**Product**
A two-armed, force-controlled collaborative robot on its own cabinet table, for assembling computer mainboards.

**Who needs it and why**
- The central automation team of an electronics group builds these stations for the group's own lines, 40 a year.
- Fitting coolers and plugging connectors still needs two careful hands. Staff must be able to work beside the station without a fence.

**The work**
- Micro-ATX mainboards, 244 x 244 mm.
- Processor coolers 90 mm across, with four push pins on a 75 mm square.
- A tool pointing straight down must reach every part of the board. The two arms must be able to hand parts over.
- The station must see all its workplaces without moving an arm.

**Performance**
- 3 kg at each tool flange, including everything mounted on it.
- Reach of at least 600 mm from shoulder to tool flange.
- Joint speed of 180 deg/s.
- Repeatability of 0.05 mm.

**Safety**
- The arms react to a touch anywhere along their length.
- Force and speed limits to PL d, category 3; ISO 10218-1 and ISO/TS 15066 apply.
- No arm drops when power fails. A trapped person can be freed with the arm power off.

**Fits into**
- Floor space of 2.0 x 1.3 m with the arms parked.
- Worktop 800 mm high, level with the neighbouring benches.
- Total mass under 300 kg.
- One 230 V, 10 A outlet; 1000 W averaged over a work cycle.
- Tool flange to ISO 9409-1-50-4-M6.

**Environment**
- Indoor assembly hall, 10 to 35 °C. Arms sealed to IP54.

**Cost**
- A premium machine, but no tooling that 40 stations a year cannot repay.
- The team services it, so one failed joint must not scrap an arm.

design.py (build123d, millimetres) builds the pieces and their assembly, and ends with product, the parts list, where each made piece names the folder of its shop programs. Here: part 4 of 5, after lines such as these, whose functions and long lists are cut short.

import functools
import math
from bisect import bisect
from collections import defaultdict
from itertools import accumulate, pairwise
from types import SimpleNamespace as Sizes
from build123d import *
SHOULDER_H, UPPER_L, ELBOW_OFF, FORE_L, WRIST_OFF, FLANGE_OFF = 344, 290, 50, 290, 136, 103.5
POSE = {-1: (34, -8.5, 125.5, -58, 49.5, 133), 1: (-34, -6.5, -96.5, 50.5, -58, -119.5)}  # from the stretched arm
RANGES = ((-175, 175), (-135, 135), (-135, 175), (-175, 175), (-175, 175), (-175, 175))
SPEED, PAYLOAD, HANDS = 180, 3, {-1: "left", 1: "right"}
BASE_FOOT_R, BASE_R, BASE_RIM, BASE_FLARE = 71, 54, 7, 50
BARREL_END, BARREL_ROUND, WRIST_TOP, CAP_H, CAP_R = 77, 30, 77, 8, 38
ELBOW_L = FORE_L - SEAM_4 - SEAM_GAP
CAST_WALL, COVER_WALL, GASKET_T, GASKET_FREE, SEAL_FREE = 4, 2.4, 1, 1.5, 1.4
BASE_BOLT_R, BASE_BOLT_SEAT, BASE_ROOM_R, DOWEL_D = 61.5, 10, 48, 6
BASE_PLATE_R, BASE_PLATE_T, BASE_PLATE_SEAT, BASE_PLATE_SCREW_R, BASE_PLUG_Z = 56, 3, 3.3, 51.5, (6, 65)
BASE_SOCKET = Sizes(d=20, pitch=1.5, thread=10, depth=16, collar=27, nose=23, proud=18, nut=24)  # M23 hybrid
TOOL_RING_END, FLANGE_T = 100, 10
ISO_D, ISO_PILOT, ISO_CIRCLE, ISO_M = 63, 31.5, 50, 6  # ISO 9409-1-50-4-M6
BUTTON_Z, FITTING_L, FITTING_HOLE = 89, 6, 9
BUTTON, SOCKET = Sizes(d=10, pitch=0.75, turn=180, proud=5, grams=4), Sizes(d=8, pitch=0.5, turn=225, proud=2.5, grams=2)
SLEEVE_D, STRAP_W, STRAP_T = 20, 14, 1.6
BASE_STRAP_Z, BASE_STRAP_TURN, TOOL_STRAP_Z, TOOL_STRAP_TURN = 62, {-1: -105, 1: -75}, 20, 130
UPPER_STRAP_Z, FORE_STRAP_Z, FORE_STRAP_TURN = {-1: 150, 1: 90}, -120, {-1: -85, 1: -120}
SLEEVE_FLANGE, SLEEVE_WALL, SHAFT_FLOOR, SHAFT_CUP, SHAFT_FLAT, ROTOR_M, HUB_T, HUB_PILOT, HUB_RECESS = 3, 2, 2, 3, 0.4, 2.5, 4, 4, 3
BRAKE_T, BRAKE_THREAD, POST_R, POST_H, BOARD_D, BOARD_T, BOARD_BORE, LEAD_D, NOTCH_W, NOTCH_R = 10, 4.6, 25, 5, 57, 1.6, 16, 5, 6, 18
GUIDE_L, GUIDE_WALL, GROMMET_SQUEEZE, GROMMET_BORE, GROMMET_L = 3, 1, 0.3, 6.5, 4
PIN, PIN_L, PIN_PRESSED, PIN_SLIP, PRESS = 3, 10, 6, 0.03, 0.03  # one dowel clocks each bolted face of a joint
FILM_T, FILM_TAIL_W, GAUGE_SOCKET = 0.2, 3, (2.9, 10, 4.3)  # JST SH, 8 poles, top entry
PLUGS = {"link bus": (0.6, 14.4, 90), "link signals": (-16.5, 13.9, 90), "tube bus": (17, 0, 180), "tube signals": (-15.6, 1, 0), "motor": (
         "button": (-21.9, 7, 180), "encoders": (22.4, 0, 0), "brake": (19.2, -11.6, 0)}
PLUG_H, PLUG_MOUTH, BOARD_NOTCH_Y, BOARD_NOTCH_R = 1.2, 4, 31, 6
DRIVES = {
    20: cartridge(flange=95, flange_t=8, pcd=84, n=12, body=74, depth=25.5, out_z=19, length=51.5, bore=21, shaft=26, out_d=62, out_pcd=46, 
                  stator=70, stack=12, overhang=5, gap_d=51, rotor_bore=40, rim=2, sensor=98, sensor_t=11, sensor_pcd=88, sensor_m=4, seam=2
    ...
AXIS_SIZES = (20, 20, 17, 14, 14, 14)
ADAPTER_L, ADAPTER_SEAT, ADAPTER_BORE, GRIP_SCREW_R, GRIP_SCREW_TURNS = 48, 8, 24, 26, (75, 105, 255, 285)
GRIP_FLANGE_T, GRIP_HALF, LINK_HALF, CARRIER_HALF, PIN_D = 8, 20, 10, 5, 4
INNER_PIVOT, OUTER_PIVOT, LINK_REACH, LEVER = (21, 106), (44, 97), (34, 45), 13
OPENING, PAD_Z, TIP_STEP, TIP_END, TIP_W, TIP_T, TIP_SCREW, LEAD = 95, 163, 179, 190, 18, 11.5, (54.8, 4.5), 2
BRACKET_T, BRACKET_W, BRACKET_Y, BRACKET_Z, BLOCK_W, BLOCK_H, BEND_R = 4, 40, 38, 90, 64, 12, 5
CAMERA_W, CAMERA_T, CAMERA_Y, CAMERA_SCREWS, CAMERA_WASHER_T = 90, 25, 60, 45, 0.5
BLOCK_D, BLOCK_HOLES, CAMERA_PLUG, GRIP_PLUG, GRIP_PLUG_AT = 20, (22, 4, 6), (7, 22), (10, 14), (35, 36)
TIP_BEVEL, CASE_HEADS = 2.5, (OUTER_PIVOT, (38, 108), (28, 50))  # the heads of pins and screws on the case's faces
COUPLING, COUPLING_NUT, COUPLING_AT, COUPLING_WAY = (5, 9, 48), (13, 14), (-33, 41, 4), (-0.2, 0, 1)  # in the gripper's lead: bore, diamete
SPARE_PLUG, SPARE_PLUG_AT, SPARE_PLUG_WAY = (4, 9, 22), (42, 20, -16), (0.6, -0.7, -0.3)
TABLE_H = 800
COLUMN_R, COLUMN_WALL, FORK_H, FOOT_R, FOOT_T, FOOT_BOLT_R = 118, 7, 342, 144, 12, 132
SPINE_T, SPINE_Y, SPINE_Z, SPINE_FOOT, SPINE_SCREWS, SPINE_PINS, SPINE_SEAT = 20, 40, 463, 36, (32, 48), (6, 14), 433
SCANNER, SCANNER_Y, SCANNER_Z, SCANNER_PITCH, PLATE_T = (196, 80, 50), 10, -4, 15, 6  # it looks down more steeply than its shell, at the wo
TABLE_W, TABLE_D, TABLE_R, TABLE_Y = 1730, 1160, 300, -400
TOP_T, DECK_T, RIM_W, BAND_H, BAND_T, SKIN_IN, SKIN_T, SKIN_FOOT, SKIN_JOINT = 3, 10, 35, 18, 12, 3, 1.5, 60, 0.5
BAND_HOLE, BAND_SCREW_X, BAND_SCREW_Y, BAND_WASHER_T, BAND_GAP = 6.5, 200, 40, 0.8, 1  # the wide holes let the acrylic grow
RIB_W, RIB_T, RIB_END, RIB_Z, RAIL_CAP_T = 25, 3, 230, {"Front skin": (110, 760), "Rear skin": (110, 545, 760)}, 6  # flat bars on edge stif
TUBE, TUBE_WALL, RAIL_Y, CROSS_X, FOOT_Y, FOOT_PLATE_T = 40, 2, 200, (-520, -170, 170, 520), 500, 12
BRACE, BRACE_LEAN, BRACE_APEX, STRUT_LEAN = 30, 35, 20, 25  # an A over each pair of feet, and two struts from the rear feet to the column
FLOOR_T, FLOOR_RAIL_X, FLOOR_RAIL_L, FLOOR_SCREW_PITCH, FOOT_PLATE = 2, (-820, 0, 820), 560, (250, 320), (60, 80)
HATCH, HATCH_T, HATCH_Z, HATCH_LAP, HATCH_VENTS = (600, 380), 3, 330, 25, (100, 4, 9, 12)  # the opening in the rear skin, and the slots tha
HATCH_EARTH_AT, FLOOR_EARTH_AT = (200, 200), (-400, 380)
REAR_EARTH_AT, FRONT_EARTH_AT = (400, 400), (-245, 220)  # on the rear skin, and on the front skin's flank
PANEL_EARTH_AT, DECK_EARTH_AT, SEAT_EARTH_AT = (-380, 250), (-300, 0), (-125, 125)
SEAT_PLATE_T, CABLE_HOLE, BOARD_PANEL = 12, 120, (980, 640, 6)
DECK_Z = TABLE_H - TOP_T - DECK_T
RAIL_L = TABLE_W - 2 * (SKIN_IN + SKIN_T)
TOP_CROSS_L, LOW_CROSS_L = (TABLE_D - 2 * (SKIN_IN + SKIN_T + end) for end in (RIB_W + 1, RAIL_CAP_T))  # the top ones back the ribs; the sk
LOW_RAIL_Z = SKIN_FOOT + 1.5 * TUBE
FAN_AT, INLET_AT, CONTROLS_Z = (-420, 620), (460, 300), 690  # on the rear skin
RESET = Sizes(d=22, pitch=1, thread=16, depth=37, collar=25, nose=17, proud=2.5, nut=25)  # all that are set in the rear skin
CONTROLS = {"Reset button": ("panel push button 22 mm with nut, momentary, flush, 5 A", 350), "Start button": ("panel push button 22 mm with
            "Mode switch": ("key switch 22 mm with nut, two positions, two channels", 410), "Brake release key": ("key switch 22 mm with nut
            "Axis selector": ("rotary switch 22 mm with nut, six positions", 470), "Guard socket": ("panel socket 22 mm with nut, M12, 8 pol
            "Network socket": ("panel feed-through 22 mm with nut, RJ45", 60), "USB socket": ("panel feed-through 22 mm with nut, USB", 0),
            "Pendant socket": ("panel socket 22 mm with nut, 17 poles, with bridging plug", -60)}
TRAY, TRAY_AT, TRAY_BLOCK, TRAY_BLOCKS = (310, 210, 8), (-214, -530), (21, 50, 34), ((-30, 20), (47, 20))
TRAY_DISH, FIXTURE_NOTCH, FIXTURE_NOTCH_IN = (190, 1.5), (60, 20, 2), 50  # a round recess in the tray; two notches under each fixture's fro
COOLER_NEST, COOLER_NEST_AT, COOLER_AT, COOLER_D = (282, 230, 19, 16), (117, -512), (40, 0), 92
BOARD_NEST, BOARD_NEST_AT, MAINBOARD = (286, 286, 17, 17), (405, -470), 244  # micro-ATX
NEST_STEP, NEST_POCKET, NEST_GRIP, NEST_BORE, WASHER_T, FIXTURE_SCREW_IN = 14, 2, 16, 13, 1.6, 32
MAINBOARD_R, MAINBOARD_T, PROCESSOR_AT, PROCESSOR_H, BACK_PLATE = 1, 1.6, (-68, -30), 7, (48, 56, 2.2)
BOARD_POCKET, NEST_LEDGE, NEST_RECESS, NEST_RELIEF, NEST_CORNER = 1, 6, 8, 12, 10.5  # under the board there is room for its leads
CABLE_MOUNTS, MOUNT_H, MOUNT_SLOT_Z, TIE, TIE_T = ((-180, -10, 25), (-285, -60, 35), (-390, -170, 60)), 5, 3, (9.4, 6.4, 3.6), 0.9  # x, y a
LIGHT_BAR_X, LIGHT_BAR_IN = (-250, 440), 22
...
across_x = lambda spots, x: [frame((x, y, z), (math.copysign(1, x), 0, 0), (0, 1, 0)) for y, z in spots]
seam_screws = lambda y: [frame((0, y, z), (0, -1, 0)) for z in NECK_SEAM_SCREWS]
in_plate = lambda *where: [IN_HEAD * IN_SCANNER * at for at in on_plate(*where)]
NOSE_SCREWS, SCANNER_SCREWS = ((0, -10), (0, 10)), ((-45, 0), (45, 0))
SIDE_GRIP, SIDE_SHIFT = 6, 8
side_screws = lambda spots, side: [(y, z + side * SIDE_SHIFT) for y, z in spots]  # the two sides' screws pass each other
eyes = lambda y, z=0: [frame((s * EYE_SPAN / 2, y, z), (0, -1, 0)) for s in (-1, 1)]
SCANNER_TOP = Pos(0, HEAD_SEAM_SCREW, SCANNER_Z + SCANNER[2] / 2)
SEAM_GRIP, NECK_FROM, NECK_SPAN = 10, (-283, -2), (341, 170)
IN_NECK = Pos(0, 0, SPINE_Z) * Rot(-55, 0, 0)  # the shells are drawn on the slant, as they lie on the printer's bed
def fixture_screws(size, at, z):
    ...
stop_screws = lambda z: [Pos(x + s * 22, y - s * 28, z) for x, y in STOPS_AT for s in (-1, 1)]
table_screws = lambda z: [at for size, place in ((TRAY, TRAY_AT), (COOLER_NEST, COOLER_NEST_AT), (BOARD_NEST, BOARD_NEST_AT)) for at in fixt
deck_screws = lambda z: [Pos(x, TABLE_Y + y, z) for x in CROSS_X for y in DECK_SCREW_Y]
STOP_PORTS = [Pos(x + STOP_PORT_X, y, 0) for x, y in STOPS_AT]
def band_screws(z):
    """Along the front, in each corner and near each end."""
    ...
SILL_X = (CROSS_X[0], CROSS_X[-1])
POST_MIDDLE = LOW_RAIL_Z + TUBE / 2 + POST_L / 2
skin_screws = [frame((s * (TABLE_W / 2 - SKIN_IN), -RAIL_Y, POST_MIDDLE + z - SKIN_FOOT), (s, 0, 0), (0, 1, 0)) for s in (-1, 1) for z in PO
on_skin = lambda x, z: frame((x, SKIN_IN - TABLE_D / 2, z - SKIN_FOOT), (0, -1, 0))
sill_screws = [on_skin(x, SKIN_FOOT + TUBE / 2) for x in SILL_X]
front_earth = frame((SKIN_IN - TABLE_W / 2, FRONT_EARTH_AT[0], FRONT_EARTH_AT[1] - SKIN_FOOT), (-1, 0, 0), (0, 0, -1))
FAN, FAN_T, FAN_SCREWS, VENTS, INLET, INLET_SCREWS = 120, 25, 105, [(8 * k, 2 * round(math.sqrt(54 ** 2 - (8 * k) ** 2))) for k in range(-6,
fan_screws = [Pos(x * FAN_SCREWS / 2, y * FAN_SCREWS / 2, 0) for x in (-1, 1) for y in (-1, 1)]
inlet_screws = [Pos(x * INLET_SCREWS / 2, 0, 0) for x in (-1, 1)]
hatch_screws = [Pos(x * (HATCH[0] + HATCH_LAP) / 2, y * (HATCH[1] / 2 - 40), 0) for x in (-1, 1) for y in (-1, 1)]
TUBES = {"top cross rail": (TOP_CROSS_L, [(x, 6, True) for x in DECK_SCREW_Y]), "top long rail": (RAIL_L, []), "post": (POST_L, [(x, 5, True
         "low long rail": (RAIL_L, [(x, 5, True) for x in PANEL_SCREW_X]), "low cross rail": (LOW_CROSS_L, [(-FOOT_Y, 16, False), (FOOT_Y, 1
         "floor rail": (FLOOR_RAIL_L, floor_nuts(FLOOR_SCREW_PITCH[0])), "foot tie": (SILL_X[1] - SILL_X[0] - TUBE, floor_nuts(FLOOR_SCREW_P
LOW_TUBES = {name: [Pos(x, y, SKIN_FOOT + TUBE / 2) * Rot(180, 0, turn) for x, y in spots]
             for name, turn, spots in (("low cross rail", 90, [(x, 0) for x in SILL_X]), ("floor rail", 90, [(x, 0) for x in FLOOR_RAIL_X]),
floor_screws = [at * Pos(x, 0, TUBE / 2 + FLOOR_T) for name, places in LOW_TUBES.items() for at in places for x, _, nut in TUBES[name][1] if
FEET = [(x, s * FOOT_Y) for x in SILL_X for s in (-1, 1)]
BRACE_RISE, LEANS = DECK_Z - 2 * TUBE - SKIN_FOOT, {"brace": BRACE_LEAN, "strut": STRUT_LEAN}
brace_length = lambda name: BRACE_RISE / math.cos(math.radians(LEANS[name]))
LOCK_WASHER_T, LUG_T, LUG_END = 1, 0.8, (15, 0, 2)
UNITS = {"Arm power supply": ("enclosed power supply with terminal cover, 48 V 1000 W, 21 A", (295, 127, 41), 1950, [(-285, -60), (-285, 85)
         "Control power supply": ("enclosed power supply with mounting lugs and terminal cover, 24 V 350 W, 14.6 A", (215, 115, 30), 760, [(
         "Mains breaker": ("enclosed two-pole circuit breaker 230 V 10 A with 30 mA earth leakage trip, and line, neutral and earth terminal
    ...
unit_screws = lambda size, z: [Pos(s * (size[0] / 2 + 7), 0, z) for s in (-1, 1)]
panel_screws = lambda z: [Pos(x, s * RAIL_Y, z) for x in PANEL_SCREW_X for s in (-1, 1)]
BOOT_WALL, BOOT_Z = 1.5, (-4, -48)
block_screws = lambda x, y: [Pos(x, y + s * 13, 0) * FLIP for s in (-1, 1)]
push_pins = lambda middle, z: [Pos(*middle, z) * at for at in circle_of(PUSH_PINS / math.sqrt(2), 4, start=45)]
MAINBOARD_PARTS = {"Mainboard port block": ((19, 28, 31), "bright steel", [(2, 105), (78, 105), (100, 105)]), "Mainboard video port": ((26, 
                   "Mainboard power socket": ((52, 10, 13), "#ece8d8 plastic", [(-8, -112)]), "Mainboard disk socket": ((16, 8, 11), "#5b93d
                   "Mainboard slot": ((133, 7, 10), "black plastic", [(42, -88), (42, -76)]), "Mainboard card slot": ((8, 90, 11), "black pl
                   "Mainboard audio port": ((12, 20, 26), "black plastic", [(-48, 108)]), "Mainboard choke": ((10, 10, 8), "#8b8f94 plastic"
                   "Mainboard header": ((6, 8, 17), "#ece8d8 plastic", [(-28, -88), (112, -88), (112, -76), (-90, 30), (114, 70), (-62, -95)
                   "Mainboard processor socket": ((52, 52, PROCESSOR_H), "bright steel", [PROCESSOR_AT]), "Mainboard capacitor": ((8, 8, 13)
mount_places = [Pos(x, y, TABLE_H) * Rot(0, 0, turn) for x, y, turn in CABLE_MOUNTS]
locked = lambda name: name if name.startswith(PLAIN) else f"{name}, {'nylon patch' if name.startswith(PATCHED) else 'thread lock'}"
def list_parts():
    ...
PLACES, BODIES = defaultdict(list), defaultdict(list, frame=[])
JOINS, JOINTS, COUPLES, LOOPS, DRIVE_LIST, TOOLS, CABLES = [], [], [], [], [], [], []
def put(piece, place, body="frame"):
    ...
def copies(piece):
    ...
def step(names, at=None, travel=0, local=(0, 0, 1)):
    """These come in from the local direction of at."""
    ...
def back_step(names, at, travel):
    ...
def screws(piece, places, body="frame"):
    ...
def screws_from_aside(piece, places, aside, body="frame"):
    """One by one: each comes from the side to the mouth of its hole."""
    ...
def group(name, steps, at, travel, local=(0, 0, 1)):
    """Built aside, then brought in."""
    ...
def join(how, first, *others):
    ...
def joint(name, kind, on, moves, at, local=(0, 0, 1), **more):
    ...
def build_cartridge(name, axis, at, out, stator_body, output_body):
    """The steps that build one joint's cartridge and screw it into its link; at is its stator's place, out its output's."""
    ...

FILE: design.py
def build_sensor(name, axis, out, body, link):
    """The seal and the torque sensor of a joint: the steps that fit them, and those of the hub screws and of the slit bush, which goes round the leads after their plugs have passed."""
    size = AXIS_SIZES[axis]
    d = DRIVES[size]
    sensor, gauges, seal = (put(f"{piece} {size}", out, body) for piece in ("Torque sensor", "Strain gauge bridge", "Face seal"))
    bush = put(f"Cable bush {d.rear.name}", out * Pos(0, 0, d.sensor_z + HUB_PILOT), body)
    dowel = put("Joint dowel", out * rim_pin(d, d.link_z - PIN_PRESSED), body)
    join("press", sensor, bush, dowel)
    join("glue", sensor, gauges)
    join("glue", link, seal)
    fit = group(f"{name} sensor", [step(sensor), step(gauges, out, 10), step(dowel, out, 10)], out, 45, (0, 0, 1 if axis == 3 else -1))
    if axis != 3:
        fit.append(screws(f"Sensor screw M{d.sensor_m}" + " long" * (size == 20), [out * p for p in sensor_holes(d, d.sensor_z)], body))
    return back_step(seal, out, 5), fit, [screws(f"Hub screw M{d.out_m}", [out * p for p in hub_holes(d, d.link_z)], body), step(bush, out, 14)]


def build_cover(name, at, body):
    link, title = LINKS[name], name.capitalize()
    gasket, cover = put(f"{title} gasket", at * link.at, body), put(f"{title} cover", at * cover_place(name), body)
    join("glue", cover, gasket)
    heads = [at * p * Pos(0, 0, GASKET_T + COVER_GRIP) for p in cover_screws(link) or WRIST_SCREWS]
    aside = [step(cover), back_step(gasket, heads[0], 30)]
    return cover, [*group(f"{body} cover", aside, heads[0], 70), screws("Cover screw", heads, body)]


def build_gripper(arm, flange, body):
    adapter, at = put("Gripper adapter", flange, body), flange * Pos(0, 0, ADAPTER_L)
    pin = put("Dowel", flange * Pos(ISO_CIRCLE / 2, 0, -6), body)
    join("press", f"Tool flange-{len(PLACES['Tool flange'])}", pin)
    name = f"{arm} gripper"
    motor, screw, nut = put("Gripper motor", at, body), put("Gripper lead screw", at, f"{name} screw"), put("Gripper nut", at, name)
    unit, tips = [put("Gripper case", at, body), put("Gripper plug", at * gripper_socket, body), motor, screw, nut], []
    joint(name, "slide", body, name, at * Pos(0, 0, LEVER_PIN[1]), (0, 0, -1), range=[0, NUT_STROKE])
    joint(f"{name} screw", "hinge", body, f"{name} screw", at)
    COUPLES.append({"follows": f"{name} screw", "drive": name, "ratio": 360 / LEAD, "between": [screw, nut], "unit": True})
    DRIVE_LIST.append({"joint": name, "by": [motor, screw], "rated": 1000, "peak": 1500, "speed": 15})
    for k, half in enumerate((at, at * Rot(0, 0, 180)), 1):
        inner, outer, finger = (f"{name} {part} {k}" for part in ("inner link", "outer link", "finger"))
        spot = lambda p: half * Pos(p[0], 0, p[1])
        unit += [put("Gripper cheek", half, body), put("Gripper inner link", half, inner), put("Gripper outer link", half, outer), put("Gripper finger", half, finger)]
        middle = tuple((Vector(reach(INNER_PIVOT)) + Vector(reach(OUTER_PIVOT))) / 2)[:2]
        heads = [(reach(INNER_PIVOT), LINK_HALF, inner), (reach(OUTER_PIVOT), LINK_HALF, outer), (middle, CARRIER_HALF, finger), *((place, GRIP_HALF, body) for place in CASE_HEADS)]
        unit += [put("Gripper pin head", half * frame((x, s * y, z), (0, s, 0)), on) for (x, z), y, on in heads for s in (-1, 1)]
        for pivot, link in ((INNER_PIVOT, inner), (OUTER_PIVOT, outer)):
            joint(link, "hinge", body, link, spot(pivot), (0, -1, 0))
        joint(finger, "hinge", inner, finger, spot(reach(INNER_PIVOT)), (0, 1, 0))
        LOOPS.append({"between": [finger, outer], "at": tuple(spot(reach(OUTER_PIVOT)).position), "axis": way(half, (0, 1, 0))})
        LOOPS.append({"between": [name, inner], "type": "slot", "at": tuple(spot(LEVER_PIN).position), "axis": way(half, (0, 1, 0)), "along": way(half, (1, 0, 0))})
        tips += [step(put("Fingertip", half, finger), at, 10), screws("Tip screw", [half * p for p in tip_screws(TIP_STEP)], finger)]
    camera = [step(put("Camera bracket", at, body)), step(put("Camera block", at, body), at, 10), step([put("Wrist camera", at, body), put("Wrist camera plug", at * camera_socket, body)], at, 10),
              back_step([put("Camera washer", at * p, body) for p in camera_screws(BRACKET_Z - BRACKET_T)], at, 5),
              screws("Camera screw", [at * p for p in camera_screws(BRACKET_Z - BRACKET_T - CAMERA_WASHER_T)], body)]
    return adapter, [step(pin, flange, 10), step(adapter, flange, 12), step([put(locked("Adapter screw"), flange * p, body) for p in iso_holes(ADAPTER_SEAT)], flange, ADAPTER_L + 12),
                     *group(name, [step(unit), *tips], at, 10), screws("Gripper screw", [at * p for p in grip_screws(GRIP_FLANGE_T)[2:]], body),
                     *group(f"{arm} camera", camera, at, 30, (0, 1, 0)),
                     *screws_from_aside("Bracket screw", [at * Pos(p.position) for p in grip_screws(GRIP_FLANGE_T + BRACKET_T)[:2]], (-60, 0, 0), body)]


def build_fitting(piece, at, sheet, nut):
    """A button or socket on the face of a sheet of that thickness, and its nut behind."""
    return [step(put(piece, at), at, 40), back_step(put(nut, at * Pos(0, 0, -sheet - 3)), at, 40)]


def build_base_plate(arm, base):
    at = base * Pos(0, 0, BASE_PLATE_Z)
    aside = [step(put("Base plate", at)), *build_fitting("Base socket", at * FLIP, BASE_PLATE_T, "Base socket nut")]
    return [*group(f"{arm} base plate", aside, at, 20, (0, 0, -1)), screws("Base plate screw", [at * p for p in base_plate_screws(0)]), back_step(put("Base plug", at * FLIP), at, 12)]


def build_arm(side, arm):
    f, q = link_frames(side), POSE[side]
    body = ["frame", *(f"{arm} {link}" for link in (*LINKS, "tool"))]
    at = [f[0], f[1] * IN_SHOULDER, f[2] * IN_UPPER_ARM, f[3], f[4], f[5] * IN_WRIST, f[6]]
    links = [put(piece, place, b) for piece, place, b in zip(("Arm base", *(f"{name.capitalize()} housing" for name in LINKS), "Tool ring"), at, body)]
    holds, turns = (1, 1, 2, 4, 4, 5), (0, 2, 3, 3, 5, 6)  # the link of each stator, and of each output
    stators, outputs = [at[k] * p for k, p in zip(holds, STATOR_AT)], [at[k] * p for k, p in zip(turns, OUTPUT_AT)]
    names = [f"{arm} axis {k}" for k in range(1, 7)]
    for k, name in enumerate(names):
        joint(name, "hinge", body[k], body[k + 1], f[k + 1], (0, 1, 0) if k in (1, 2, 4) else (0, 0, 1), range=[limit - q[k] for limit in RANGES[k]])
    drive = [build_cartridge(names[k], k, stators[k], outputs[k], body[holds[k]], body[turns[k]]) for k in range(6)]
    seal, sensor, hub = zip(*(build_sensor(names[k], k, outputs[k], body[turns[k]], links[turns[k]]) for k in range(6)))
    covers = {name: build_cover(name, at[k], body[k]) for k, name in enumerate(LINKS, 1)}
    driven = lambda k, *more: group(body[turns[k]] + (" base" if k == 0 else ""), [step(links[turns[k]]), seal[k], *sensor[k], *more], outputs[k], 45) + hub[k]
    band = put("Blue ring", at[3] * Pos(-ELBOW_OFF, 0, ELBOW_L) * Rot(0, 0, 90 * side), body[3])
    cap_at = at[5] * frame((0, -WRIST_TOP, 0), (0, -1, 0))
    cap, lamp, cap_gasket = (put(piece, cap_at, body[5]) for piece in ("Wrist cap", "Status lamp", "Cap gasket"))
    fittings = [(put(piece, at[6] * on_tool_ring(fitting), body[6]), at[6] * on_tool_ring(fitting)) for piece, fitting in (("Guiding button", BUTTON), ("Tool socket", SOCKET))]
    join("clamp", band, links[3])
    join("glue", cap, lamp, cap_gasket)
    join("snap", cap, covers["wrist"][0])
    flange, flange_dowel = put("Tool flange", at[6], body[6]), put("Joint dowel", at[6] * flange_pin(FLANGE_OFF - FLANGE_T - PIN_PROUD), body[6])
    join("press", flange, flange_dowel)
    TOOLS.append({"on": flange, "at": tuple((at[6] * Pos(0, 0, FLANGE_OFF)).position), "payload_kg": PAYLOAD})
    steps = [step(links[1]), *drive[0], *drive[1], *driven(0), *driven(1, *drive[2]), *driven(2, seal[3]),
             *group(body[4], [step(links[4]), *drive[3], *sensor[3], *hub[3], *drive[4]], outputs[3], 30, (0, 0, -1)),
             *(screws("Elbow rim screw", [at[3] * p], body[3]) for p in rim_screws()), {"put": [band], "in_place": "opened"},
             *driven(4), *drive[5], *driven(5, *(step(copy, p, 12) for copy, p in fittings)),
             *group(f"{arm} flange", [step(flange), back_step(flange_dowel, at[6], 10)], at[6], 12), screws("Flange screw", [at[6] * p for p in flange_screws(FLANGE_OFF - 4.4)], body[6]),
             *(s for _, fit in covers.values() for s in fit), *group(f"{arm} cap", [step(cap), back_step([lamp, cap_gasket], cap_at, 15)], cap_at, 10), *build_base_plate(arm, at[0])]
    pins = [put("Dowel", at[0] * p) for p in base_dowels(-6)]
    join("press", "Column-1", *pins)  # m6 dowels in H7 holes, drawn at their nominal size
    adapter, tool = build_gripper(arm, at[6] * Pos(0, 0, FLANGE_OFF), body[6])
    wound, eyes = [], []
    for (piece, (places, _, out)), k, held in zip(((n, s) for n, s in straps().items() if side in s[0]), (0, 2, 4, 6), (links[0], links[2], links[4], adapter)):
        wound.append(put(piece, at[k] * places[side], body[k]))
        eyes.append((body[k], at[k] * places[side] * Pos(out + SLEEVE_D / 2 + 0.5, 0, 0)))
        join("tie", wound[-1], held)
    wire_arm(side, body, at, [*zip((body[k] for k in holds), stators)], [*zip((body[k] for k in turns), outputs)])
    plugs = dress_arm(side, body, at[6], eyes)
    return [step(pins, at[0], 10), *group(f"{arm} arm", steps, at[0], 60), *screws_from_aside("Base screw", [at[0] * p for p in base_bolts(BASE_BOLT_SEAT)], (30, 0, 15)), *tool, {"put": wound, "in_place": "wound"}, *plugs]


def build_earth(at, sheet=0):
    """An earth point on a bare patch: a screw into a plate, or a screw and nut through a sheet of that thickness."""
    top = at * Pos(0, 0, LOCK_WASHER_T + LUG_T)
    stack = [step(put(piece, at * Pos(0, 0, z)), at, 12) for piece, z in (("Earth lock washer", 0), ("Earth lug", LOCK_WASHER_T))]
    return [screws("Earth screw" if sheet <= SKIN_T else "Earth screw long", [at * Pos(0, 0, -sheet) * FLIP]), *stack, step(put("Earth nut", top), at, 12)] if sheet else [*stack, screws("Earth screw", [top])]


PANEL_EARTH = Pos(0, TABLE_Y, LOW_RAIL_Z + TUBE / 2) * Pos(*PANEL_EARTH_AT, BOARD_PANEL[2])
REAR_EARTH = Pos(0, TABLE_Y, SKIN_FOOT) * Rot(0, 0, 180) * on_skin(*REAR_EARTH_AT) * Pos(0, 0, -SKIN_T) * FLIP * Rot(0, 0, 90)
FRONT_EARTH = Pos(0, TABLE_Y, SKIN_FOOT) * front_earth * Pos(0, 0, -SKIN_T) * FLIP
HATCH_EARTH = Pos(0, TABLE_Y, SKIN_FOOT) * Rot(0, 0, 180) * on_skin(*HATCH_EARTH_AT) * FLIP * Rot(0, 0, -90)
FLOOR_EARTH = Pos(0, TABLE_Y, SKIN_FOOT) * Pos(*FLOOR_EARTH_AT)
DECK_EARTH, FRAME_EARTH = Pos(*DECK_EARTH_AT, DECK_Z) * FLIP, Pos(*SEAT_EARTH_AT, DECK_Z - SEAT_PLATE_T) * FLIP


def build_rivet_nuts():
    steps = []
    for name, (_, holes) in TUBES.items():
        for k, tube in enumerate(PLACES[name.capitalize()], 1):
            if nuts := [put(f"Rivet nut M{m}", tube * Pos(x, 0, TUBE / 2)) for x, m, nut in holes if nut]:
                join("stake", f"{name.capitalize()}-{k}", *nuts)  # set with a pulling tool, after the frame is coated
                steps.append(step(nuts, tube, 16))
    return steps


def put_brace(name, x, y, turn):
    """Its head lies under a top cross rail at x, y; turn is the way that it leans."""
    return put(name.capitalize(), Pos(x, TABLE_Y + y, DECK_Z - TUBE) * Rot(0, 0, turn) * Rot(0, LEANS[name] - 90, 0) * Pos(-brace_length(name) / 2, 0, 0))


def build_light_band(turn):
    at = Pos(0, TABLE_Y, DECK_Z - BAND_H) * Rot(0, 0, turn)
    steps = [back_step(put("Light band", at), at, 10), back_step([put("Band washer", at * p) for p in band_screws(0)], at, 5)]
    for p in band_screws(-BAND_WASHER_T):
        steps += screws_from_aside("Band screw", [at * p], tuple(Vector(p.position.X, -p.position.Y).normalized() * 60))
    return steps


def build_cabinet():
    top, middle = Location(), Pos(0, TABLE_Y, 0)
    cross = [put("Top cross rail", middle * Pos(x, 0, DECK_Z - TUBE / 2) * Rot(0, 0, 90)) for x in CROSS_X]
    long = [put("Top long rail", middle * Pos(0, s * RAIL_Y, DECK_Z - 1.5 * TUBE)) for s in (-1, 1)]
    low = [put("Low long rail", middle * Pos(0, s * RAIL_Y, LOW_RAIL_Z)) for s in (-1, 1)]
    posts = [put("Post", middle * frame((x * (RAIL_L - TUBE) / 2, y * RAIL_Y, POST_MIDDLE), (x, 0, 0), (0, 0, 1))) for y in (-1, 1) for x in (-1, 1)]
    sills, joists, ties = ([put(name.capitalize(), middle * at) for at in places] for name, places in LOW_TUBES.items())
    braces = [put_brace("brace", x, s * BRACE_APEX, -90 * s) for x in SILL_X for s in (-1, 1)]
    struts = [put_brace("strut", x, FOOT_Y, turn) for x, turn in zip(CROSS_X[1:3], (0, 180))]
    corners = [middle * Pos(*spot) for spot in FEET]
    plates = [put("Foot plate", at * Pos(0, 0, SKIN_FOOT - FOOT_PLATE_T)) for at in corners]
    caps = [put("Rail cap", middle * frame((x, s * LOW_CROSS_L / 2, SKIN_FOOT + TUBE / 2), (0, s, 0))) for x in SILL_X for s in (-1, 1)]
    seat = put("Column seat", Pos(0, 0, DECK_Z - SEAT_PLATE_T))
    for k in range(2):
        join("weld", long[k], *cross, *posts[2 * k:2 * k + 2])
        join("weld", low[k], *sills, *joists, *posts[2 * k:2 * k + 2])
        join("weld", sills[k], *ties, *plates[2 * k:2 * k + 2], *caps[2 * k:2 * k + 2], *braces[2 * k:2 * k + 2])
        join("weld", cross[3 * k], *braces[2 * k:2 * k + 2])
        join("weld", struts[k], ties[1], cross[k + 1])
    join("weld", seat, *cross[1:3])
    feet = [step([put("Levelling foot", at) for at in corners]), step([put("Lock nut", at * Pos(0, 0, SKIN_FOOT - FOOT_PLATE_T - 10.8)) for at in corners], top, 45)]
    welded = [step(plates), *(step(names, top, 20) for names in (sills, caps, ties, low)), back_step(joists, top, 20), *(step(names, top, 20) for names in (posts, braces + struts, long, cross, seat)),
              *build_rivet_nuts(), *build_earth(FRAME_EARTH)]
    floor = group("floor", [step(put("Floor", middle * Pos(0, 0, SKIN_FOOT - FLOOR_T))), *build_earth(FLOOR_EARTH, FLOOR_T)], top, 30, (0, 0, -1))
    panel_at = middle * Pos(0, 0, LOW_RAIL_Z + TUBE / 2)
    wired = [step(put("Electrical panel", panel_at)), *build_earth(PANEL_EARTH)]
    for name, (_, size, _, spots) in UNITS.items():
        places = [panel_at * Pos(*spot, BOARD_PANEL[2]) for spot in spots]
        wired += [step([put(name, at) for at in places], top, 10), screws("Unit screw", [at * p for at in places for p in unit_screws(size, 2)])]
    deck, sheets = put("Deck", Pos(0, 0, DECK_Z)), [put(name, Pos(0, 0, TABLE_H - TOP_T)) for name in ("Table top", "Rim", "Inlay ring")]
    bars = [put("Light bar", middle * Rot(0, 0, turn) * Pos(x, LIGHT_BAR_IN - TABLE_D / 2, DECK_Z)) for turn in (0, 180) for x in LIGHT_BAR_X]
    grommets = [*(put("Table grommet", port * Pos(0, 0, TABLE_H) * FLIP) for port in STOP_PORTS), put("Deck grommet", Pos(0, 0, DECK_Z - SEAT_PLATE_T))]
    join("glue", deck, *sheets, *bars)
    join("press", deck, *grommets)
    return [*welded, *floor, screws("Floor screw", [middle * p for p in floor_screws]), *group("feet", feet, top, 45, (0, 0, -1)), {"group": "panel", "steps": wired}, {"put": ["@panel"], "path": [(0, 0, 10), (0, -900, 0)]},
            *screws_from_aside("Panel screw", [panel_at * p for p in panel_screws(BOARD_PANEL[2])], (0, 0, 150)),
            step(deck, top, 10), screws("Deck screw", deck_screws(TABLE_H - TOP_T)), *(step(sheet, top, 10) for sheet in sheets), back_step(bars, top, 10),
            *build_earth(DECK_EARTH), back_step(grommets[:-1], top, 20), step(grommets[-1], top, 30), *build_light_band(0), *build_light_band(180)]


def build_rear_skin(at):
    """What the rear skin carries."""
    steps, inside, hatch = [], Pos(0, 0, -SKIN_T), at * on_skin(0, HATCH_Z)
    nuts = [put("Clinch nut", hatch * p * inside * FLIP) for p in hatch_screws]
    join("press", "Rear skin-1", *nuts)
    for piece, spot, holes, screw in (("Fan", FAN_AT, fan_screws, "Unit screw"), ("Mains inlet", INLET_AT, inlet_screws, "Inlet screw")):
        face = at * on_skin(*spot)
        steps += [back_step(put(piece, face * inside), face, 10), screws(screw, [face * p for p in holes])]
    boot = put("Inlet boot", at * on_skin(*INLET_AT) * inside)
    join("press", "Mains inlet-1", boot)
    for piece, (_, x) in CONTROLS.items():
        steps += build_fitting(piece, at * on_skin(x, CONTROLS_Z), SKIN_T, "Control nut")
    return [back_step(nuts, hatch, 5), *steps, back_step(boot, hatch, 35), *build_earth(REAR_EARTH, SKIN_T)]


def build_skins():
    steps = []
    for name, turn in (("Front skin", 0), ("Rear skin", 180)):
        at = Pos(0, TABLE_Y, SKIN_FOOT) * Rot(0, 0, turn)
        skin, ribs = put(name, at), [put("Skin rib", at * Pos(0, 0, z - SKIN_FOOT)) for z in RIB_Z[name]]
        join("weld", skin, *ribs)  # stitches of 20 every 150
        aside = [step(skin), step(ribs, at, 40, (0, 1, 0)), *(build_rear_skin(at) if turn else build_earth(FRONT_EARTH, SKIN_T))]
        steps += [*group(name, aside, at, 600, (0, -1, 0)), *(screws("Skin screw", [at * p for p in row]) for row in (skin_screws[:3], skin_screws[3:], sill_screws))]
    hatch = at * on_skin(0, HATCH_Z)
    return [*steps, *group("hatch", [step(put("Hatch", hatch)), *build_earth(HATCH_EARTH, HATCH_T)], hatch, 30), screws("Hatch screw", [hatch * p * Pos(0, 0, HATCH_T) for p in hatch_screws])]


def build_column():
    at = Pos(0, 0, TABLE_H)
    head = at * IN_HEAD
    eye = head * IN_SCANNER
    column, pins = put("Column", at), [put("Joint dowel", at * p) for p in spine_pins(SPINE_Z - PIN_PRESSED)]
    join("press", column, *pins)
    camera = [put("Head camera", eye), *(put("Head camera lens", eye * p) for p in eyes(SCANNER_Y))]
    steps = [step(column), screws("Column side screw", [at * COLUMN_SCREW]), step(pins, at, 10), step(put("Spine", at), at, 10), screws("Spine screw", [at * p for p in spine_screws(SPINE_SEAT)]),
             step(put("Scanner plate", eye), eye, 10, (0, -1, 0)), screws("Nose screw", [at * p for p in in_plate(NOSE_SCREWS, PLATE_Y, -1)]),
             step(camera, eye, 10, (0, -1, 0)), screws("Scanner screw", [at * p for p in in_plate(SCANNER_SCREWS, PLATE_Y + PLATE_T, 1)])]
    for port, hole in COLUMN_PORTS:
        steps.append(step(grommet := put(f"Grommet {hole}", at * port * Pos(0, 0, -COLUMN_WALL - 1)), at * port, 12))
        join("press", "Column-1", grommet)
    panel = put("Face panel", head)
    for side, hand in HANDS.items():
        steps += [{"put": [put(f"Neck shell {hand}", at * IN_NECK)], "path": [(20 * side, 0, 0), (100 * side, 60, 60)]}]
        steps += [screws("Shell screw", [at * p for p in across_x(side_screws(SPINE_HOLES[:2], side), side * (SPINE_T / 2 + SIDE_GRIP))])]
    steps.append(step(panel, head, 15, (0, -1, 0)))
    for side, hand in HANDS.items():
        steps += [step(put(f"Head shell {hand}", head), at, 130, (side, 0, 0)), screws("Shell screw", [at * p for p in across_x(side_screws(SPINE_HOLES[2:], side), side * (SPINE_T / 2 + SIDE_GRIP))])]
    steps += [screws("Shell screw", [at * p for p in seam_screws(SPINE_FRONT - SEAM_GRIP)]), screws("Shell screw", [eye * SCANNER_TOP * Pos(0, 0, SEAM_GRIP)])]
    return [*group("column", steps, at, 10), *screws_from_aside("Column screw", foot_bolts(TABLE_H + FOOT_T), (60, 0, 0))]

def build_work():
    top = Pos(0, 0, TABLE_H)
    tray_at, stops = top * Pos(*TRAY_AT), [top * Pos(*spot) for spot in STOPS_AT]
    tray = [step(put("Tray", tray_at)), step([put("Tray block", tray_at * Pos(*spot, TRAY[2] - TRAY_DISH[1])) for spot in TRAY_BLOCKS], top, 10),
            screws("Block screw", [tray_at * p for spot in TRAY_BLOCKS for p in block_screws(*spot)])]
    nests = [put("Cooler nest", top * Pos(*COOLER_NEST_AT)), put("Mainboard nest", top * Pos(*BOARD_NEST_AT))]
    cooler_at = top * Pos(*COOLER_NEST_AT) * Pos(*COOLER_AT, sum(COOLER_NEST[2:]) - NEST_POCKET)
    board_at = top * Pos(*BOARD_NEST_AT, sum(BOARD_NEST[2:]) - BOARD_POCKET)
    cooler = [put("Cooler sink", cooler_at), put("Cooler top", cooler_at), *(put("Cooler push pin", cooler_at * p) for p in push_pins((0, 0), 0))]
    board = [put("Mainboard", board_at), *(put(name, board_at * Pos(*spot, MAINBOARD_T)) for name, (_, _, spots) in MAINBOARD_PARTS.items() for spot in spots)]
    loose = [*(put("Sensor box", top * Pos(*spot)) for spot in SENSOR_BOXES), put("Screwdriver", top * Pos(*DRIVER_AT, 11) * Rot(0, 90, 0))]
    join("rests", cooler[0], nests[0])
    join("rests", board[0], nests[1])
    mounts, ties = ([put(piece, at) for at in mount_places] for piece in ("Cable mount", "Cable tie"))
    for mount, tie in zip(mounts, ties):
        join("tie", tie, mount)
    join("glue", "Table top-1", *mounts)
    for copy in loose:
        join("rests", copy, "Table top-1")
    return [*group("tray", tray, top, 10), screws("Tray screw", fixture_screws(TRAY, TRAY_AT, TABLE_H + TRAY[2])), step(nests, top, 10),
            *(step([put(piece, at) for at in table_screws(TABLE_H + NEST_GRIP + z)[2:]], top, 55) for piece, z in (("Nest washer", 0), ("Nest screw", WASHER_T))),
            step([put("Emergency stop base", at) for at in stops], top, 10), screws("Stop box screw", stop_screws(TABLE_H + 4)),
            step([put(f"Emergency stop {part}", at) for at in stops for part in ("lid", "collar", "button")], top, 30), step(cooler, top, 25), step(board, top, 10), step(loose + mounts, top, 10),
            {"put": ties, "in_place": "wound"}]


# ======================================================================== straps and cables
@functools.cache
def straps():
    """Each strap's place on its link by arm, the sections that it wraps, and how far out along +x the sleeve begins."""
    def fitted(body, at):
        waist = at.inverse() * body
        cuts = [section(waist, Plane.XY.offset(z)).moved(Pos(0, 0, -z)) for z in (-STRAP_W / 2, STRAP_W / 2)]
        return cuts, max(cut.bounding_box().max.X for cut in cuts)

    listed = {"Base strap": ({s: Pos(0, 0, BASE_STRAP_Z) * Rot(0, 0, turn) for s, turn in BASE_STRAP_TURN.items()}, Circle(BASE_R + 0.1), BASE_R)}
    for title, body, places in (("Upper arm", upper_arm_body(), {s: frame((0, -102, z), (0, 0, s), (s, 0, 0)) for s, z in UPPER_STRAP_Z.items()}),
                                ("Forearm", forearm_body(), {s: Pos(0, 0, FORE_STRAP_Z) * Rot(0, 0, turn) for s, turn in FORE_STRAP_TURN.items()})):
        for side, at in places.items():
            listed[f"{title} strap {HANDS[side]}"] = ({side: at}, *fitted(body, at))
    listed["Tool strap"] = ({s: Pos(0, 0, FLANGE_OFF + TOOL_STRAP_Z) * Rot(0, 0, TOOL_STRAP_TURN) for s in POSE}, Circle(ISO_D / 2), ISO_D / 2)
    return listed


def along(body, at, *points):
    """Points of a cable on one body, given in the frame at; a point may be followed by its direction."""
    return [(body, (at * Pos(*p[:3])).position, Vector(way(at, p[3:])) if p[3:] else None) for p in points]


def cable(d, finish, points):
    spots = [p for _, p, _ in points]
    legs = [(b - a).normalized() for a, b in pairwise(spots)]
    ways = [given or a + b for (_, _, given), a, b in zip(points, legs[:1] + legs, legs + legs[-1:])]
    CABLES.append({"d": d, "finish": finish, "through": [[body, tuple(p), tuple(w.normalized())] for (body, p, _), w in zip(points, ways)]})


def reverse(points):
    return [(body, p, w and -w) for body, p, w in points[::-1]]


# The bus is three flat ribbons, each given by its thickness: colour, thickness, plugs, place along the plug, place in the centre tube, place side by side in a link
RIBBONS = (("red", 1.3, "bus", -4, (1.3, -1.3), -1.5), ("black", 1.3, "bus", 4, (1.3, 1.3), 1.5), ("grey", 1, "signals", 4, (-1.3, 1.3), 0))
SENSOR_LEAD_R, RIM_LEAD_R = 1.8, 28.2


def mouth(name, d, aside=0.0, inner=False):
    """Where a lead leaves a plug of the drive board, so far to the left of its middle, and the way that it goes."""
    x, y, turn = PLUGS[name]
    c, s = math.cos(math.radians(turn)), math.sin(math.radians(turn))
    return (x + PLUG_MOUTH * c - aside * s, y + PLUG_MOUTH * s + aside * c, d.board_z + (BOARD_T + PLUG_H if inner else -PLUG_H), c, s, 0)


def wire_arm(side, body, at, stators, outputs):
    """The bus from drive to drive through the hollow joints, and each joint's own leads"""
    sizes = [DRIVES[size] for size in AXIS_SIZES]

    def through_tube(k, plug, aside, x, y):
        """Gripped by the board's grommet and by the sensor's, a lead twists only between them."""
        d, start = sizes[k], mouth(plug, sizes[k], aside)
        turn = (x - 4.6 * start[3], (y + start[1]) / 2, d.board_z - 3.2)
        return [*along(*stators[k], start, turn, (x, y, d.board_z + 2, 0, 0, 1)), *along(*outputs[k], (x, y, d.back, 0, 0, 1), (x, y, d.sensor_z + HUB_PILOT + GROMMET_L, 0, 0, 1))]

    def from_board(k, plug, aside, deep=False):
        """On the deep boards of axes 1 and 4 a lead turns within the cartridge's diameter, so that it is plugged before the cartridge goes in."""
        x, y, z, *_ = start = mouth(plug, sizes[k], aside)
        return along(*stators[k], start, *([(x, y + 5, z - 5, 0, 0, -1)] if deep else []))

    floor = Pos(0, TABLE_Y, LOW_RAIL_Z + TUBE / 2)
    cable(9, "grey rubber", [*along("frame", floor, terminal("Arm controller", side > 0, 50), (230, 150 + 30 * side, 290)),
                             *along("frame", Location(), (20 * side, -20, DECK_Z - 80, 0, 0, 1), (20 * side, -20, TABLE_H + 250, 0, 0, 1)),
                             *along(body[0], at[0], (0, 0, BASE_PLATE_Z - BASE_PLUG_Z[1], 0, 0, 1))])
    for colour, thick, plug, aside, (x, y), beside in RIBBONS:
        on = lambda k, *points: along(body[k], at[k], *((px + beside, *rest) for px, *rest in points))
        tube = lambda k: through_tube(k, f"tube {plug}", -aside if plug == "bus" else aside, x, y)
        link = lambda k, **deep: from_board(k, f"link {plug}", -aside if plug == "bus" else 0, **deep)
        runs = [[*on(0, (0, 0, BASE_PLATE_Z + BASE_SOCKET.depth, 0, 0, 1), (10, 0, 42, 0, 0, 1)), *reverse(tube(0))],
                [*link(0, deep=True), *on(1, (0, 6, 122), (0, 24, 84), (0, 43, 46)), *reverse(link(1))],
                [*tube(1), *on(2, (0, -105, 32, 0, 0, 1), (0, -106, 150, 0, 0, 1), (0, -122, 215)), *reverse(link(2))],
                [*tube(2), *on(3, (-10, 2, 18), (-44, 0, 62)), *reverse(tube(3))],
                [*link(3, deep=True), *on(4, (0, 14, -68), (0, -6, -52), (0, -28, -36)), *reverse(link(4))],
                [*tube(4), *on(5, (0, -10, -45), (0, -26, -36)), *reverse(link(5))]]
        if plug == "signals":  # only the tool port's four cores go on from board 6
            runs.append([*tube(5), *along(body[6], at[6] * on_tool_ring(SOCKET), (0, beside - 0.7, -28, 0, 0, 1), (0, beside - 0.7, -FITTING_L, 0, 0, 1))])
        for run in runs:
            cable(thick, f"{colour} rubber", run)
    for k, (d, stator, output) in enumerate(zip(sizes, stators, outputs)):
        r, between = -d.rear.lead_r, d.reader_z - 1.5
        rim = lambda turn, z: tuple(Vector(RIM_LEAD_R, 0, z).rotate(Axis.Z, turn))
        for j, colour in enumerate(("brown", "black", "grey"), -1):  # the motor's phases, each two cores side by side
            lead = along(*stator, (1.3 * j, r, d.wall_z + 1, 0, 0, -1), (1.3 * j, r, d.brake_end, 0, 0, -1), (2 * j, -BOARD_D / 2 + 1, d.board_z + 3, 0, 0, -1), (3 * j, -24.2, d.board_z - 1.3))
            cable(1.1, f"{colour} rubber", [*lead, *reverse(along(*stator, mouth("motor", d, 4 * j)))])
        cable(0.8, "green rubber", along(*stator, (0, r - 1.3, d.wall_z + 1, 0, 0, -1), (0, r - 1.3, d.brake_end, 0, 0, -1), (3.5, -24.4, d.reader_z + 1), (7.8, -23.9, between), (8.7, -18, between),
                                         (8.7, -15, d.reader_z, 0, 0, 1)))  # thermistor
        for j, colour in zip((-0.5, 0.5), ("red", "blue")):  # brake
            lead = along(*stator, (4.2 + j, -26.5, d.brake_end, 0, 0, -1), (4.2 + j, -27, d.reader_z + 1, 0, 0, -1), *(rim(turn, between + j) for turn in (287, 300, 315, 329)))
            cable(0.8, f"{colour} rubber", [*lead, *reverse(along(*stator, mouth("brake", d, j, inner=True)))])
        lead = along(*stator, (22, 14, d.reader_z, 0, 0, -1), rim(20, between), rim(7, between - 1))
        cable(0.8, "white rubber", [*lead, *reverse(along(*stator, mouth("encoders", d, inner=True)))])  # both encoders and the thermistor
        high, inward = GAUGE_SOCKET[2], SENSOR_LEAD_R - d.pilot / 2 - 2.5
        lead = along(output[0], output[1] * gauge_socket(d), (0, 0, 1.3, 0, 0, 1), (0, 0, high, 0, 0, 1), (inward / 2, 0, high - inward / 2, -1, 0, 0), (inward, 0, high, 0, 0, -1), (inward, 0, -1, 0, 0, -1))
        cable(1, "yellow rubber", [*lead, *reverse(through_tube(k, "tube signals", -4, -1.3, -1.3)[:-1])])  # both bridges of the torque sensor
    for j, colour in enumerate(("red", "white", "blue"), -1):  # status lamp
        x, y, z, *_ = plug = mouth("lamp", sizes[5], j)
        cable(0.8, f"{colour} rubber", [*along(*stators[5], plug, (x, y + 3, z - 4, 0, 0, -1)), *along(body[5], at[5], (10 - j, -WRIST_TOP - CAP_H + 4.6, -10, 0, -1, 0))])
    for j, colour in zip((-0.45, 0.45), ("red", "blue")):  # guiding button
        x, y, z, *_ = plug = mouth("button", sizes[5], -j)
        lead = [*along(*stators[5], plug, (x, y, z - 6, 1, 0, 0), (-5, j, z - 6, 1, 0, 0)), *through_tube(5, "button", 0, 0, j)[2:]]
        cable(0.8, f"{colour} rubber", [*lead, *along(body[6], at[6] * on_tool_ring(BUTTON), (0, -j, -26, 0, 0, 1), (0, -j, -FITTING_L, 0, 0, 1))])


# The sleeve's loops between its straps, left and right: 700 and 660 long over axes 1 and 2, 550 and 570 over 3 and 4, 740 and 750 over 5 and 6. Wound to the ends
# of both ranges they need 640 and 580, 440 and 390
SLEEVE_LOOPS = {-1: ([(-235, -70, 1285), (-335, -15, 1295), (-420, 40, 1360), (-465, -10, 1440)], [(-505, -280, 1515), (-585, -295, 1485), (-620, -375, 1450), (-565, -460, 1500), (-500, -485, 1540)],
                     [(-395, -680, 1480), (-375, -795, 1400), (-325, -810, 1345), (-260, -775, 1340), (-215, -695, 1362), (-220, -585, 1388)]),
                1: ([(215, -70, 1275), (310, -40, 1245), (395, 0, 1255), (460, 15, 1315), (460, -30, 1390)], [(510, -255, 1520), (595, -285, 1560), (615, -360, 1580), (550, -440, 1565), (470, -440, 1540)],
                    [(390, -500, 1445), (385, -510, 1370), (375, -550, 1305), (330, -690, 1280), (270, -730, 1305), (215, -705, 1345), (175, -590, 1368)])}


def dress_arm(side, body, tool, eyes):
    """The white sleeve that takes the gripper's and the camera's leads down the outside of the arm."""
    strap = lambda k, way: along(*eyes[k], (0, 0, 0, 0, 0, way))
    loop = lambda k, *links: [p for link, spot in zip(links, SLEEVE_LOOPS[side][k]) for p in along(body[link], Location(), spot)]
    port = along("frame", Pos(0, 0, TABLE_H) * COLUMN_PORTS[side < 0][0], (0, 0, -30, 0, 0, 1), (0, 0, 10, 0, 0, 1))
    rise = along("frame", Pos(0, 0, TABLE_H), (85 * side, 150, 310), (108 * side, 72, 402))
    cable(SLEEVE_D, "#eef3f4 plastic", [*port, *rise, *strap(0, 1), *loop(0, 0, 1, 1, 2, 2), *strap(1, side), *loop(1, 2, 2, 3, 3, 4), *strap(2, 1),
                                       *loop(2, 4, 4, 4, 5, 6, 6, 6), *strap(3, 1), *along(*eyes[3], (0, 0, 14, 0, 0, 1))])
    grip = tool * Pos(0, 0, FLANGE_OFF + ADAPTER_L)
    end = along(*eyes[3], (0, 0, 14, 0, 0, 1))
    into = lambda socket, plug: along(body[6], grip * socket, (0, 0, plug[1], 0, 0, -1))
    cable(4.5, "black rubber", [*end, *along(body[6], grip, (-47, 44, 25), (-74, 55, 70), (-82, CAMERA_Y, 96)), *into(camera_socket, CAMERA_PLUG)])
    through = lambda place, boot: along(body[6], grip * place, (0, 0, 0, 0, 0, 1), (0, 0, boot[2], 0, 0, 1))
    cable(COUPLING[0], "black rubber", [*end, *through(coupling_place, COUPLING), *along(body[6], grip, (-42, 44, 70), (-22, 47, 81), (18, 49, 80), (34, 52, 56)), *into(gripper_socket, GRIP_PLUG)])
    cable(SPARE_PLUG[0], "black rubber", [*end, *along(body[6], grip, (-18, 46, 2), (12, 46, 4)), *through(spare_plug_place, SPARE_PLUG)])
    coupling = [put(piece, grip * coupling_place, body[6]) for piece in ("Lead coupling", "Lead coupling nut")]
    return [step(names, grip, 20, (0, 1, 0)) for names in (coupling, put("Spare lead plug", grip * spare_plug_place, body[6]))]


def terminal(name, k, x):
    """A point on a unit's terminal step, from the electrical panel, with the way that its cable leaves."""
    _, size, _, spots = UNITS[name]
    return (spots[k][0] + x, spots[k][1] - size[1] / 2 + 6, BOARD_PANEL[2] + size[2] - 12, 0, 0, 1)


def wire_station():
    floor, table = Pos(0, TABLE_Y, LOW_RAIL_Z + TUBE / 2), Pos(0, 0, TABLE_H)
    rear = Pos(0, TABLE_Y, SKIN_FOOT) * Rot(0, 0, 180)
    at_unit = lambda *t: along("frame", floor, terminal(*t))
    aloft = lambda *points: along("frame", Location(), *points)

    def link(d, finish, start, end, high):
        """An arch from one terminal to another."""
        (_, a, _), (_, b, _) = start[-1], end[-1]
        top = max(a.Z, b.Z, LOW_RAIL_Z + 140) + high
        cable(d, finish, [*start, *aloft(*((*tuple(a + (b - a) * t)[:2], top) for t in (0.25, 0.75))), *reverse(end)])

    def to_control(d, finish, start, name, aside=0):
        """Up from a terminal to the back of a fitting in the rear skin."""
        back = rear * on_skin(CONTROLS[name][1], CONTROLS_Z)
        cable(d, finish, [*start, *along("frame", back, (aside, -170, -200), (aside, 0, -RESET.depth, 0, 0, 1))])

    inlet = along("frame", rear * on_skin(*INLET_AT), (0, 0, -34, 0, 0, -1), (0, 0, BOOT_Z[1] - 6, 0, 0, -1))
    link(7, "black rubber", inlet, at_unit("Mains breaker", 0, 0), 20)
    for k, unit in enumerate((("Arm power supply", 0, -90), ("Arm power supply", 1, -90), ("Control power supply", 0, -60))):
        link(7, "black rubber", at_unit("Mains breaker", 0, 9 + 8 * k), at_unit(*unit), 30 + 12 * k)
    for k, stud in enumerate((FRONT_EARTH, PANEL_EARTH, DECK_EARTH, FRAME_EARTH, REAR_EARTH, FLOOR_EARTH, HATCH_EARTH)):
        lug = along("frame", stud * Pos(0, 0, LOCK_WASHER_T) * Pos(*LUG_END), (0, 0, 0, 1, 0, 0), (30, 0, 30, 0, 0, 1))
        cable(3, "#8fb83a rubber", [*at_unit("Mains breaker", 0, 3.2 * k - 29), *aloft((15 * k - 360, -120, 340)), *reverse(lug)])
    link(3, "yellow rubber", at_unit("Safety relay", 0, -13), at_unit("Contactor", 0, -5), 95)  # the feedback loop, through the four mirror contacts and back
    for a, b in pairwise(range(4)):
        link(3, "yellow rubber", at_unit("Contactor", a, 5), at_unit("Contactor", b, -5), 0)
    link(3, "yellow rubber", at_unit("Contactor", 3, 5), at_unit("Safety relay", 0, 13), 10)
    for k in range(2):
        way_of_power = (("Arm power supply", k, 80), ("Contactor", 2 * k, -11), ("Contactor", 2 * k, 11), ("Contactor", 2 * k + 1, -11), ("Contactor", 2 * k + 1, 11), ("Braking chopper", k, -20),
                        ("Braking chopper", k, 20), ("Arm controller", k, -55))
        for start, end in zip(way_of_power[::2], way_of_power[1::2]):
            link(7, "red rubber", at_unit(*start), at_unit(*end), 15)
        for channel in range(2):
            link(3, "blue rubber", at_unit("Safety relay", 0, 3 * channel + 6 * k - 10), at_unit("Contactor", 2 * k + channel, 0), 50 + 10 * channel)
        link(5, "blue rubber", at_unit("Safety relay", 0, 6 + 4 * k), at_unit("Arm controller", k, -30), 55)  # stop signal and brake rail
        to_control(3, "blue rubber", at_unit("Arm controller", k, -18), "Brake release key")
        to_control(4, "blue rubber", at_unit("Arm controller", k, 8), "Axis selector")
        link(4, "yellow rubber", at_unit("Safety controller", 0, 6 + 6 * k), at_unit("Arm controller", k, 30), 75)
        link(3, "blue rubber", at_unit("Safety relay", 0, 8 + 4 * k), at_unit("Tool supply", k, -4), 40)
        link(3, "blue rubber", at_unit("Tool supply", k, 4), at_unit("Arm controller", k, 38), 30)
        link(3, "green rubber", at_unit("Tool link", 0, 6 * k - 6), at_unit("Arm controller", k, 62), 30)
        link(5, "blue rubber", at_unit("Fuse block", 0, -32 + 8 * k), at_unit("Arm controller", k, -5), 65)
        link(5, "green rubber", at_unit("Vision computer", 0, -65 + 15 * k), at_unit("Arm controller", k, 20), 20)
    link(7, "blue rubber", at_unit("Control power supply", 0, 40), at_unit("Fuse block", 0, 32), 20)
    link(5, "blue rubber", at_unit("Control power supply", 0, 25), at_unit("Backup supply", 0, -20), 20)
    link(5, "blue rubber", at_unit("Backup supply", 0, 20), at_unit("Fuse block", 0, 42), 30)
    link(5, "blue rubber", at_unit("Fuse block", 0, 0), at_unit("Vision computer", 0, 65), 40)
    link(5, "blue rubber", at_unit("Fuse block", 0, -12), at_unit("Safety relay", 0, 0), 80)
    link(4, "blue rubber", at_unit("Fuse block", 0, -40), at_unit("Safety controller", 0, 0), 20)
    link(4, "yellow rubber", at_unit("Safety controller", 0, -12), at_unit("Safety relay", 0, 5), 30)
    link(4, "green rubber", at_unit("Vision computer", 0, -35), at_unit("Tool link", 0, 6), 50)
    to_control(5, "yellow rubber", at_unit("Safety controller", 0, -6), "Guard socket")
    to_control(3, "blue rubber", at_unit("Fuse block", 0, 18), "Brake release key")
    for k, name in enumerate(("Reset button", "Mode switch", "Pendant socket")):
        to_control(4, "yellow rubber", at_unit("Safety relay", 0, 4 * k - 9), name)
    for k, colour in ((-1, "red"), (1, "blue")):
        to_control(1.6, f"{colour} rubber", at_unit("Vision computer", 0, 52 + 2 * k), "Start button", 4 * k)
    for k, name in enumerate(("Network socket", "USB socket", "Pendant socket"), 1):
        to_control(5, "green rubber", at_unit("Vision computer", 0, 52 - 8 * k), name)
    for k, colour, source, pole in ((-1, "red", "Fuse block", 8), (1, "blue", "Control power supply", 55)):  # fan and light bars: plus from a fuse, minus to the supply
        link(1.6, f"{colour} rubber", at_unit(source, 0, pole), along("frame", rear * on_skin(*FAN_AT), (k, -58.5, -SKIN_T - FAN_T, 0, 0, -1)), 0)
        for turn, x in ((turn, x + k) for turn in (0, 180) for x in LIGHT_BAR_X):
            bar = along("frame", Pos(0, TABLE_Y, DECK_Z) * Rot(0, 0, turn), (x, LIGHT_BAR_IN + 4 - TABLE_D / 2, -9, 0, 1, 0), (x, 110 - TABLE_D / 2, -130))
            cable(1.6, f"{colour} rubber", [*at_unit(source, 0, pole + 12), *aloft((340 + k, TABLE_Y, 480)), *reverse(bar)])
    for k, port in enumerate(STOP_PORTS):
        cable(6, "yellow rubber", [*at_unit("Safety relay", 0, 3 - 12 * k), *aloft((60 - 20 * k, TABLE_Y, 450)),
                                   *along("frame", port, (0, 0, DECK_Z - 60, 0, 0, 1), (0, 0, TABLE_H + 5, 0, 0, 1), (-7, 0, TABLE_H + 30, -1, 0, 1))])
    up_column = lambda x, y, port, z, unit="Vision computer": [*at_unit(unit, 0, port), *aloft((200, TABLE_Y + 50, 450), (x, y, DECK_Z - 80, 0, 0, 1), (x, y, TABLE_H + z, 0, 0, 1))]
    for side in POSE:  # to each sleeve: the data of gripper and camera, and the gripper's supply
        sleeve = along("frame", table * COLUMN_PORTS[side < 0][0], (0, 0, -30, 0, 0, 1))
        cable(9, "black rubber", [*up_column(25 * side, 15, 10 * side - 10, 170), *sleeve])
        cable(4, "blue rubber", [*up_column(35 * side, 15, 3 + 6 * side, 170, "Safety relay"), *sleeve])
    x = SPINE_T / 2 + 6
    cable(6, "black rubber", [*up_column(0, HEAD_PORT.position.Y, 20, SPINE_Z - 3), *along("frame", table, (x, 8, 496), (x, 8, 560), (x, -4, 620), (x, -44, 700)),
                              *along("frame", table * IN_HEAD, (x, 176, -30), (x + 14, 172, -2)), *along("frame", table * IN_HEAD * IN_SCANNER, (66, PLATE_Y + 32, -8), (80, PLATE_Y, SCANNER_Z, 0, -1, 0))])
    cable(2, "black rubber", along("frame", table * Pos(*COOLER_NEST_AT) * Pos(*COOLER_AT, sum(COOLER_NEST[2:])), (42, 0, 44, 1, 0, 0), (58, 0, 28), (72, -4, 6), (86, -10, 1, 1, 0, 0)))  # the cooler's own lead
    for k, box in enumerate(SENSOR_BOXES):
        lying = [p for at in mount_places for p in along("frame", at, (0, 2.3 - 4.6 * k, MOUNT_H + 2.4, -1, 0, 0))]
        cable(4.5, "black rubber", [*up_column(-25, 35 - 8 * k, 35 + 10 * k, -10), *along("frame", table * COLUMN_PORTS[2][0], (0, 5 * k - 2.5, -30, 0, 0, 1), (0, 5 * k - 2.5, 4, 0, 0, 1)),
                                    *lying, *along("frame", table, (box[0] + 25, -400, 6), (box[0], box[1] + SENSOR_BOX[1] / 2, 14, 0, -1, 0))])


LEFT_OVER_TRAY, LEFT_AT_TRAY = (-16, 18, -10, -11, -15.5, 3), (-25, 48, -34, -23, -24, 10.5)
LEFT_TURNED, LEFT_SET_DOWN = (-5.5, 35.5, -19, -18.5, -10.5, -180), (-14.5, 55, -37, -25.5, -17, -158.5)
RIGHT_OVER_COOLER, RIGHT_AT_COOLER = (7.2, -27.2, 15.3, 7, 12.4, -7.5), (16.8, -46.4, 29, 12.2, 22.6, -8.4)
RIGHT_OVER_BOARD, RIGHT_AT_BOARD = (49.5, -7.5, -1.5, -28, 38, 52), (50.5, -29.5, 14, -21, 44.5, 45.5)


def moves(left, right, grips, seconds):
    """Both arms' axes, and the strokes of their grippers' nuts."""
    pose = {f"{arm} axis {k}": turn for arm, turns in zip(HANDS.values(), (left, right)) for k, turn in enumerate(turns, 1)}
    return {"move": pose | {f"{arm} gripper": stroke for arm, stroke in zip(HANDS.values(), grips)}, "seconds": seconds}


if __name__ == "__main__":
    list_parts()
    order = [*build_cabinet(), *build_column(), *build_arm(-1, "left"), *build_arm(1, "right"), *build_skins(), *build_work()]
    wire_station()
    assembly = Compound(children=[
        *copies("Reducer screw, thread lock"),  # Reducer screw, thread lock
        *copies("Hub screw M3, thread lock"),  # Hub screw M3, thread lock
        *copies("Hub screw M4, thread lock"),  # Hub screw M4, thread lock
        *copies("Sensor screw M3, thread lock"),  # Sensor screw M3, thread lock
        *copies("Sensor screw M4, thread lock"),  # Sensor screw M4, thread lock
        *copies("Sensor screw M4 long, thread lock"),  # Sensor screw M4 long, thread lock
        *copies("Rotor screw short, thread lock"),  # Rotor screw short, thread lock
        *copies("Rotor screw long, thread lock"),  # Rotor screw long, thread lock
        *copies("Rotor screw extra long, thread lock"),  # Rotor screw extra long, thread lock
        *copies("Brake screw, thread lock"),  # Brake screw, thread lock
        *copies("Board screw, nylon patch"),  # Board screw, nylon patch
        *copies("Case screw, thread lock"),  # Case screw, thread lock
        *copies("Bridge screw, thread lock"),  # Bridge screw, thread lock
        *copies("Band screw, nylon patch"),  # Band screw, nylon patch
        *copies("Elbow rim screw, thread lock"),  # Elbow rim screw, thread lock
        *copies("Cover screw, nylon patch"),  # Cover screw, nylon patch
        *copies("Flange screw, thread lock"),  # Flange screw, thread lock
        *copies("Adapter screw, thread lock"),  # Adapter screw, thread lock
        *copies("Gripper screw, thread lock"),  # Gripper screw, thread lock
        *copies("Bracket screw, thread lock"),  # Bracket screw, thread lock
        *copies("Camera screw, thread lock"),  # Camera screw, thread lock
        *copies("Tip screw, thread lock"),  # Tip screw, thread lock
        *copies("Base screw, thread lock"),  # Base screw, thread lock
        *copies("Column screw, thread lock"),  # Column screw, thread lock
        *copies("Spine screw, thread lock"),  # Spine screw, thread lock
        *copies("Column side screw, thread lock"),  # Column side screw, thread lock
        *copies("Nose screw, thread lock"),  # Nose screw, thread lock
        *copies("Scanner screw, thread lock"),  # Scanner screw, thread lock
        *copies("Shell screw, nylon patch"),  # Shell screw, nylon patch
        *copies("Deck screw"),  # Deck screw
        *copies("Skin screw"),  # Skin screw
        *copies("Panel screw"),  # Panel screw
        *copies("Unit screw"),  # Unit screw
        *copies("Inlet screw"),  # Inlet screw
        *copies("Stop box screw"),  # Stop box screw
        *copies("Tray screw"),  # Tray screw
        *copies("Block screw"),  # Block screw
        *copies("Nest screw"),  # Nest screw
        *copies("Earth screw"),  # Earth screw
        *copies("Earth screw long"),  # Earth screw long
        *copies("Base plate screw, thread lock"),  # Base plate screw, thread lock
        *copies("Floor screw"),  # Floor screw
        *copies("Hatch screw"),  # Hatch screw
        *copies("Dowel"),  # Dowel
        *copies("Joint dowel"),  # Joint dowel
        *copies("Reducer housing 20"),  # Reducer housing 20
        *copies("Reducer output bearing 20"),  # Reducer output bearing 20
        *copies("Wave generator 20"),  # Wave generator 20
        *copies("Motor stator 20"),  # Motor stator 20
        *copies("Motor rotor 20"),  # Motor rotor 20
        *copies("Strain gauge bridge 20"),  # Strain gauge bridge 20
        *copies("Face seal 20"),  # Face seal 20
        *copies("Motor housing 20"),  # Motor housing 20
        *copies("Rotor shaft 20"),  # Rotor shaft 20
        *copies("Output flange 20"),  # Output flange 20
        *copies("Centre tube 20"),  # Centre tube 20
        *copies("Torque sensor 20"),  # Torque sensor 20
        *copies("Reducer housing 17"),  # Reducer housing 17
        *copies("Reducer output bearing 17"),  # Reducer output bearing 17
        *copies("Wave generator 17"),  # Wave generator 17
        *copies("Motor stator 17"),  # Motor stator 17
        *copies("Motor rotor 17"),  # Motor rotor 17
        *copies("Strain gauge bridge 17"),  # Strain gauge bridge 17
        *copies("Face seal 17"),  # Face seal 17
        *copies("Motor housing 17"),  # Motor housing 17
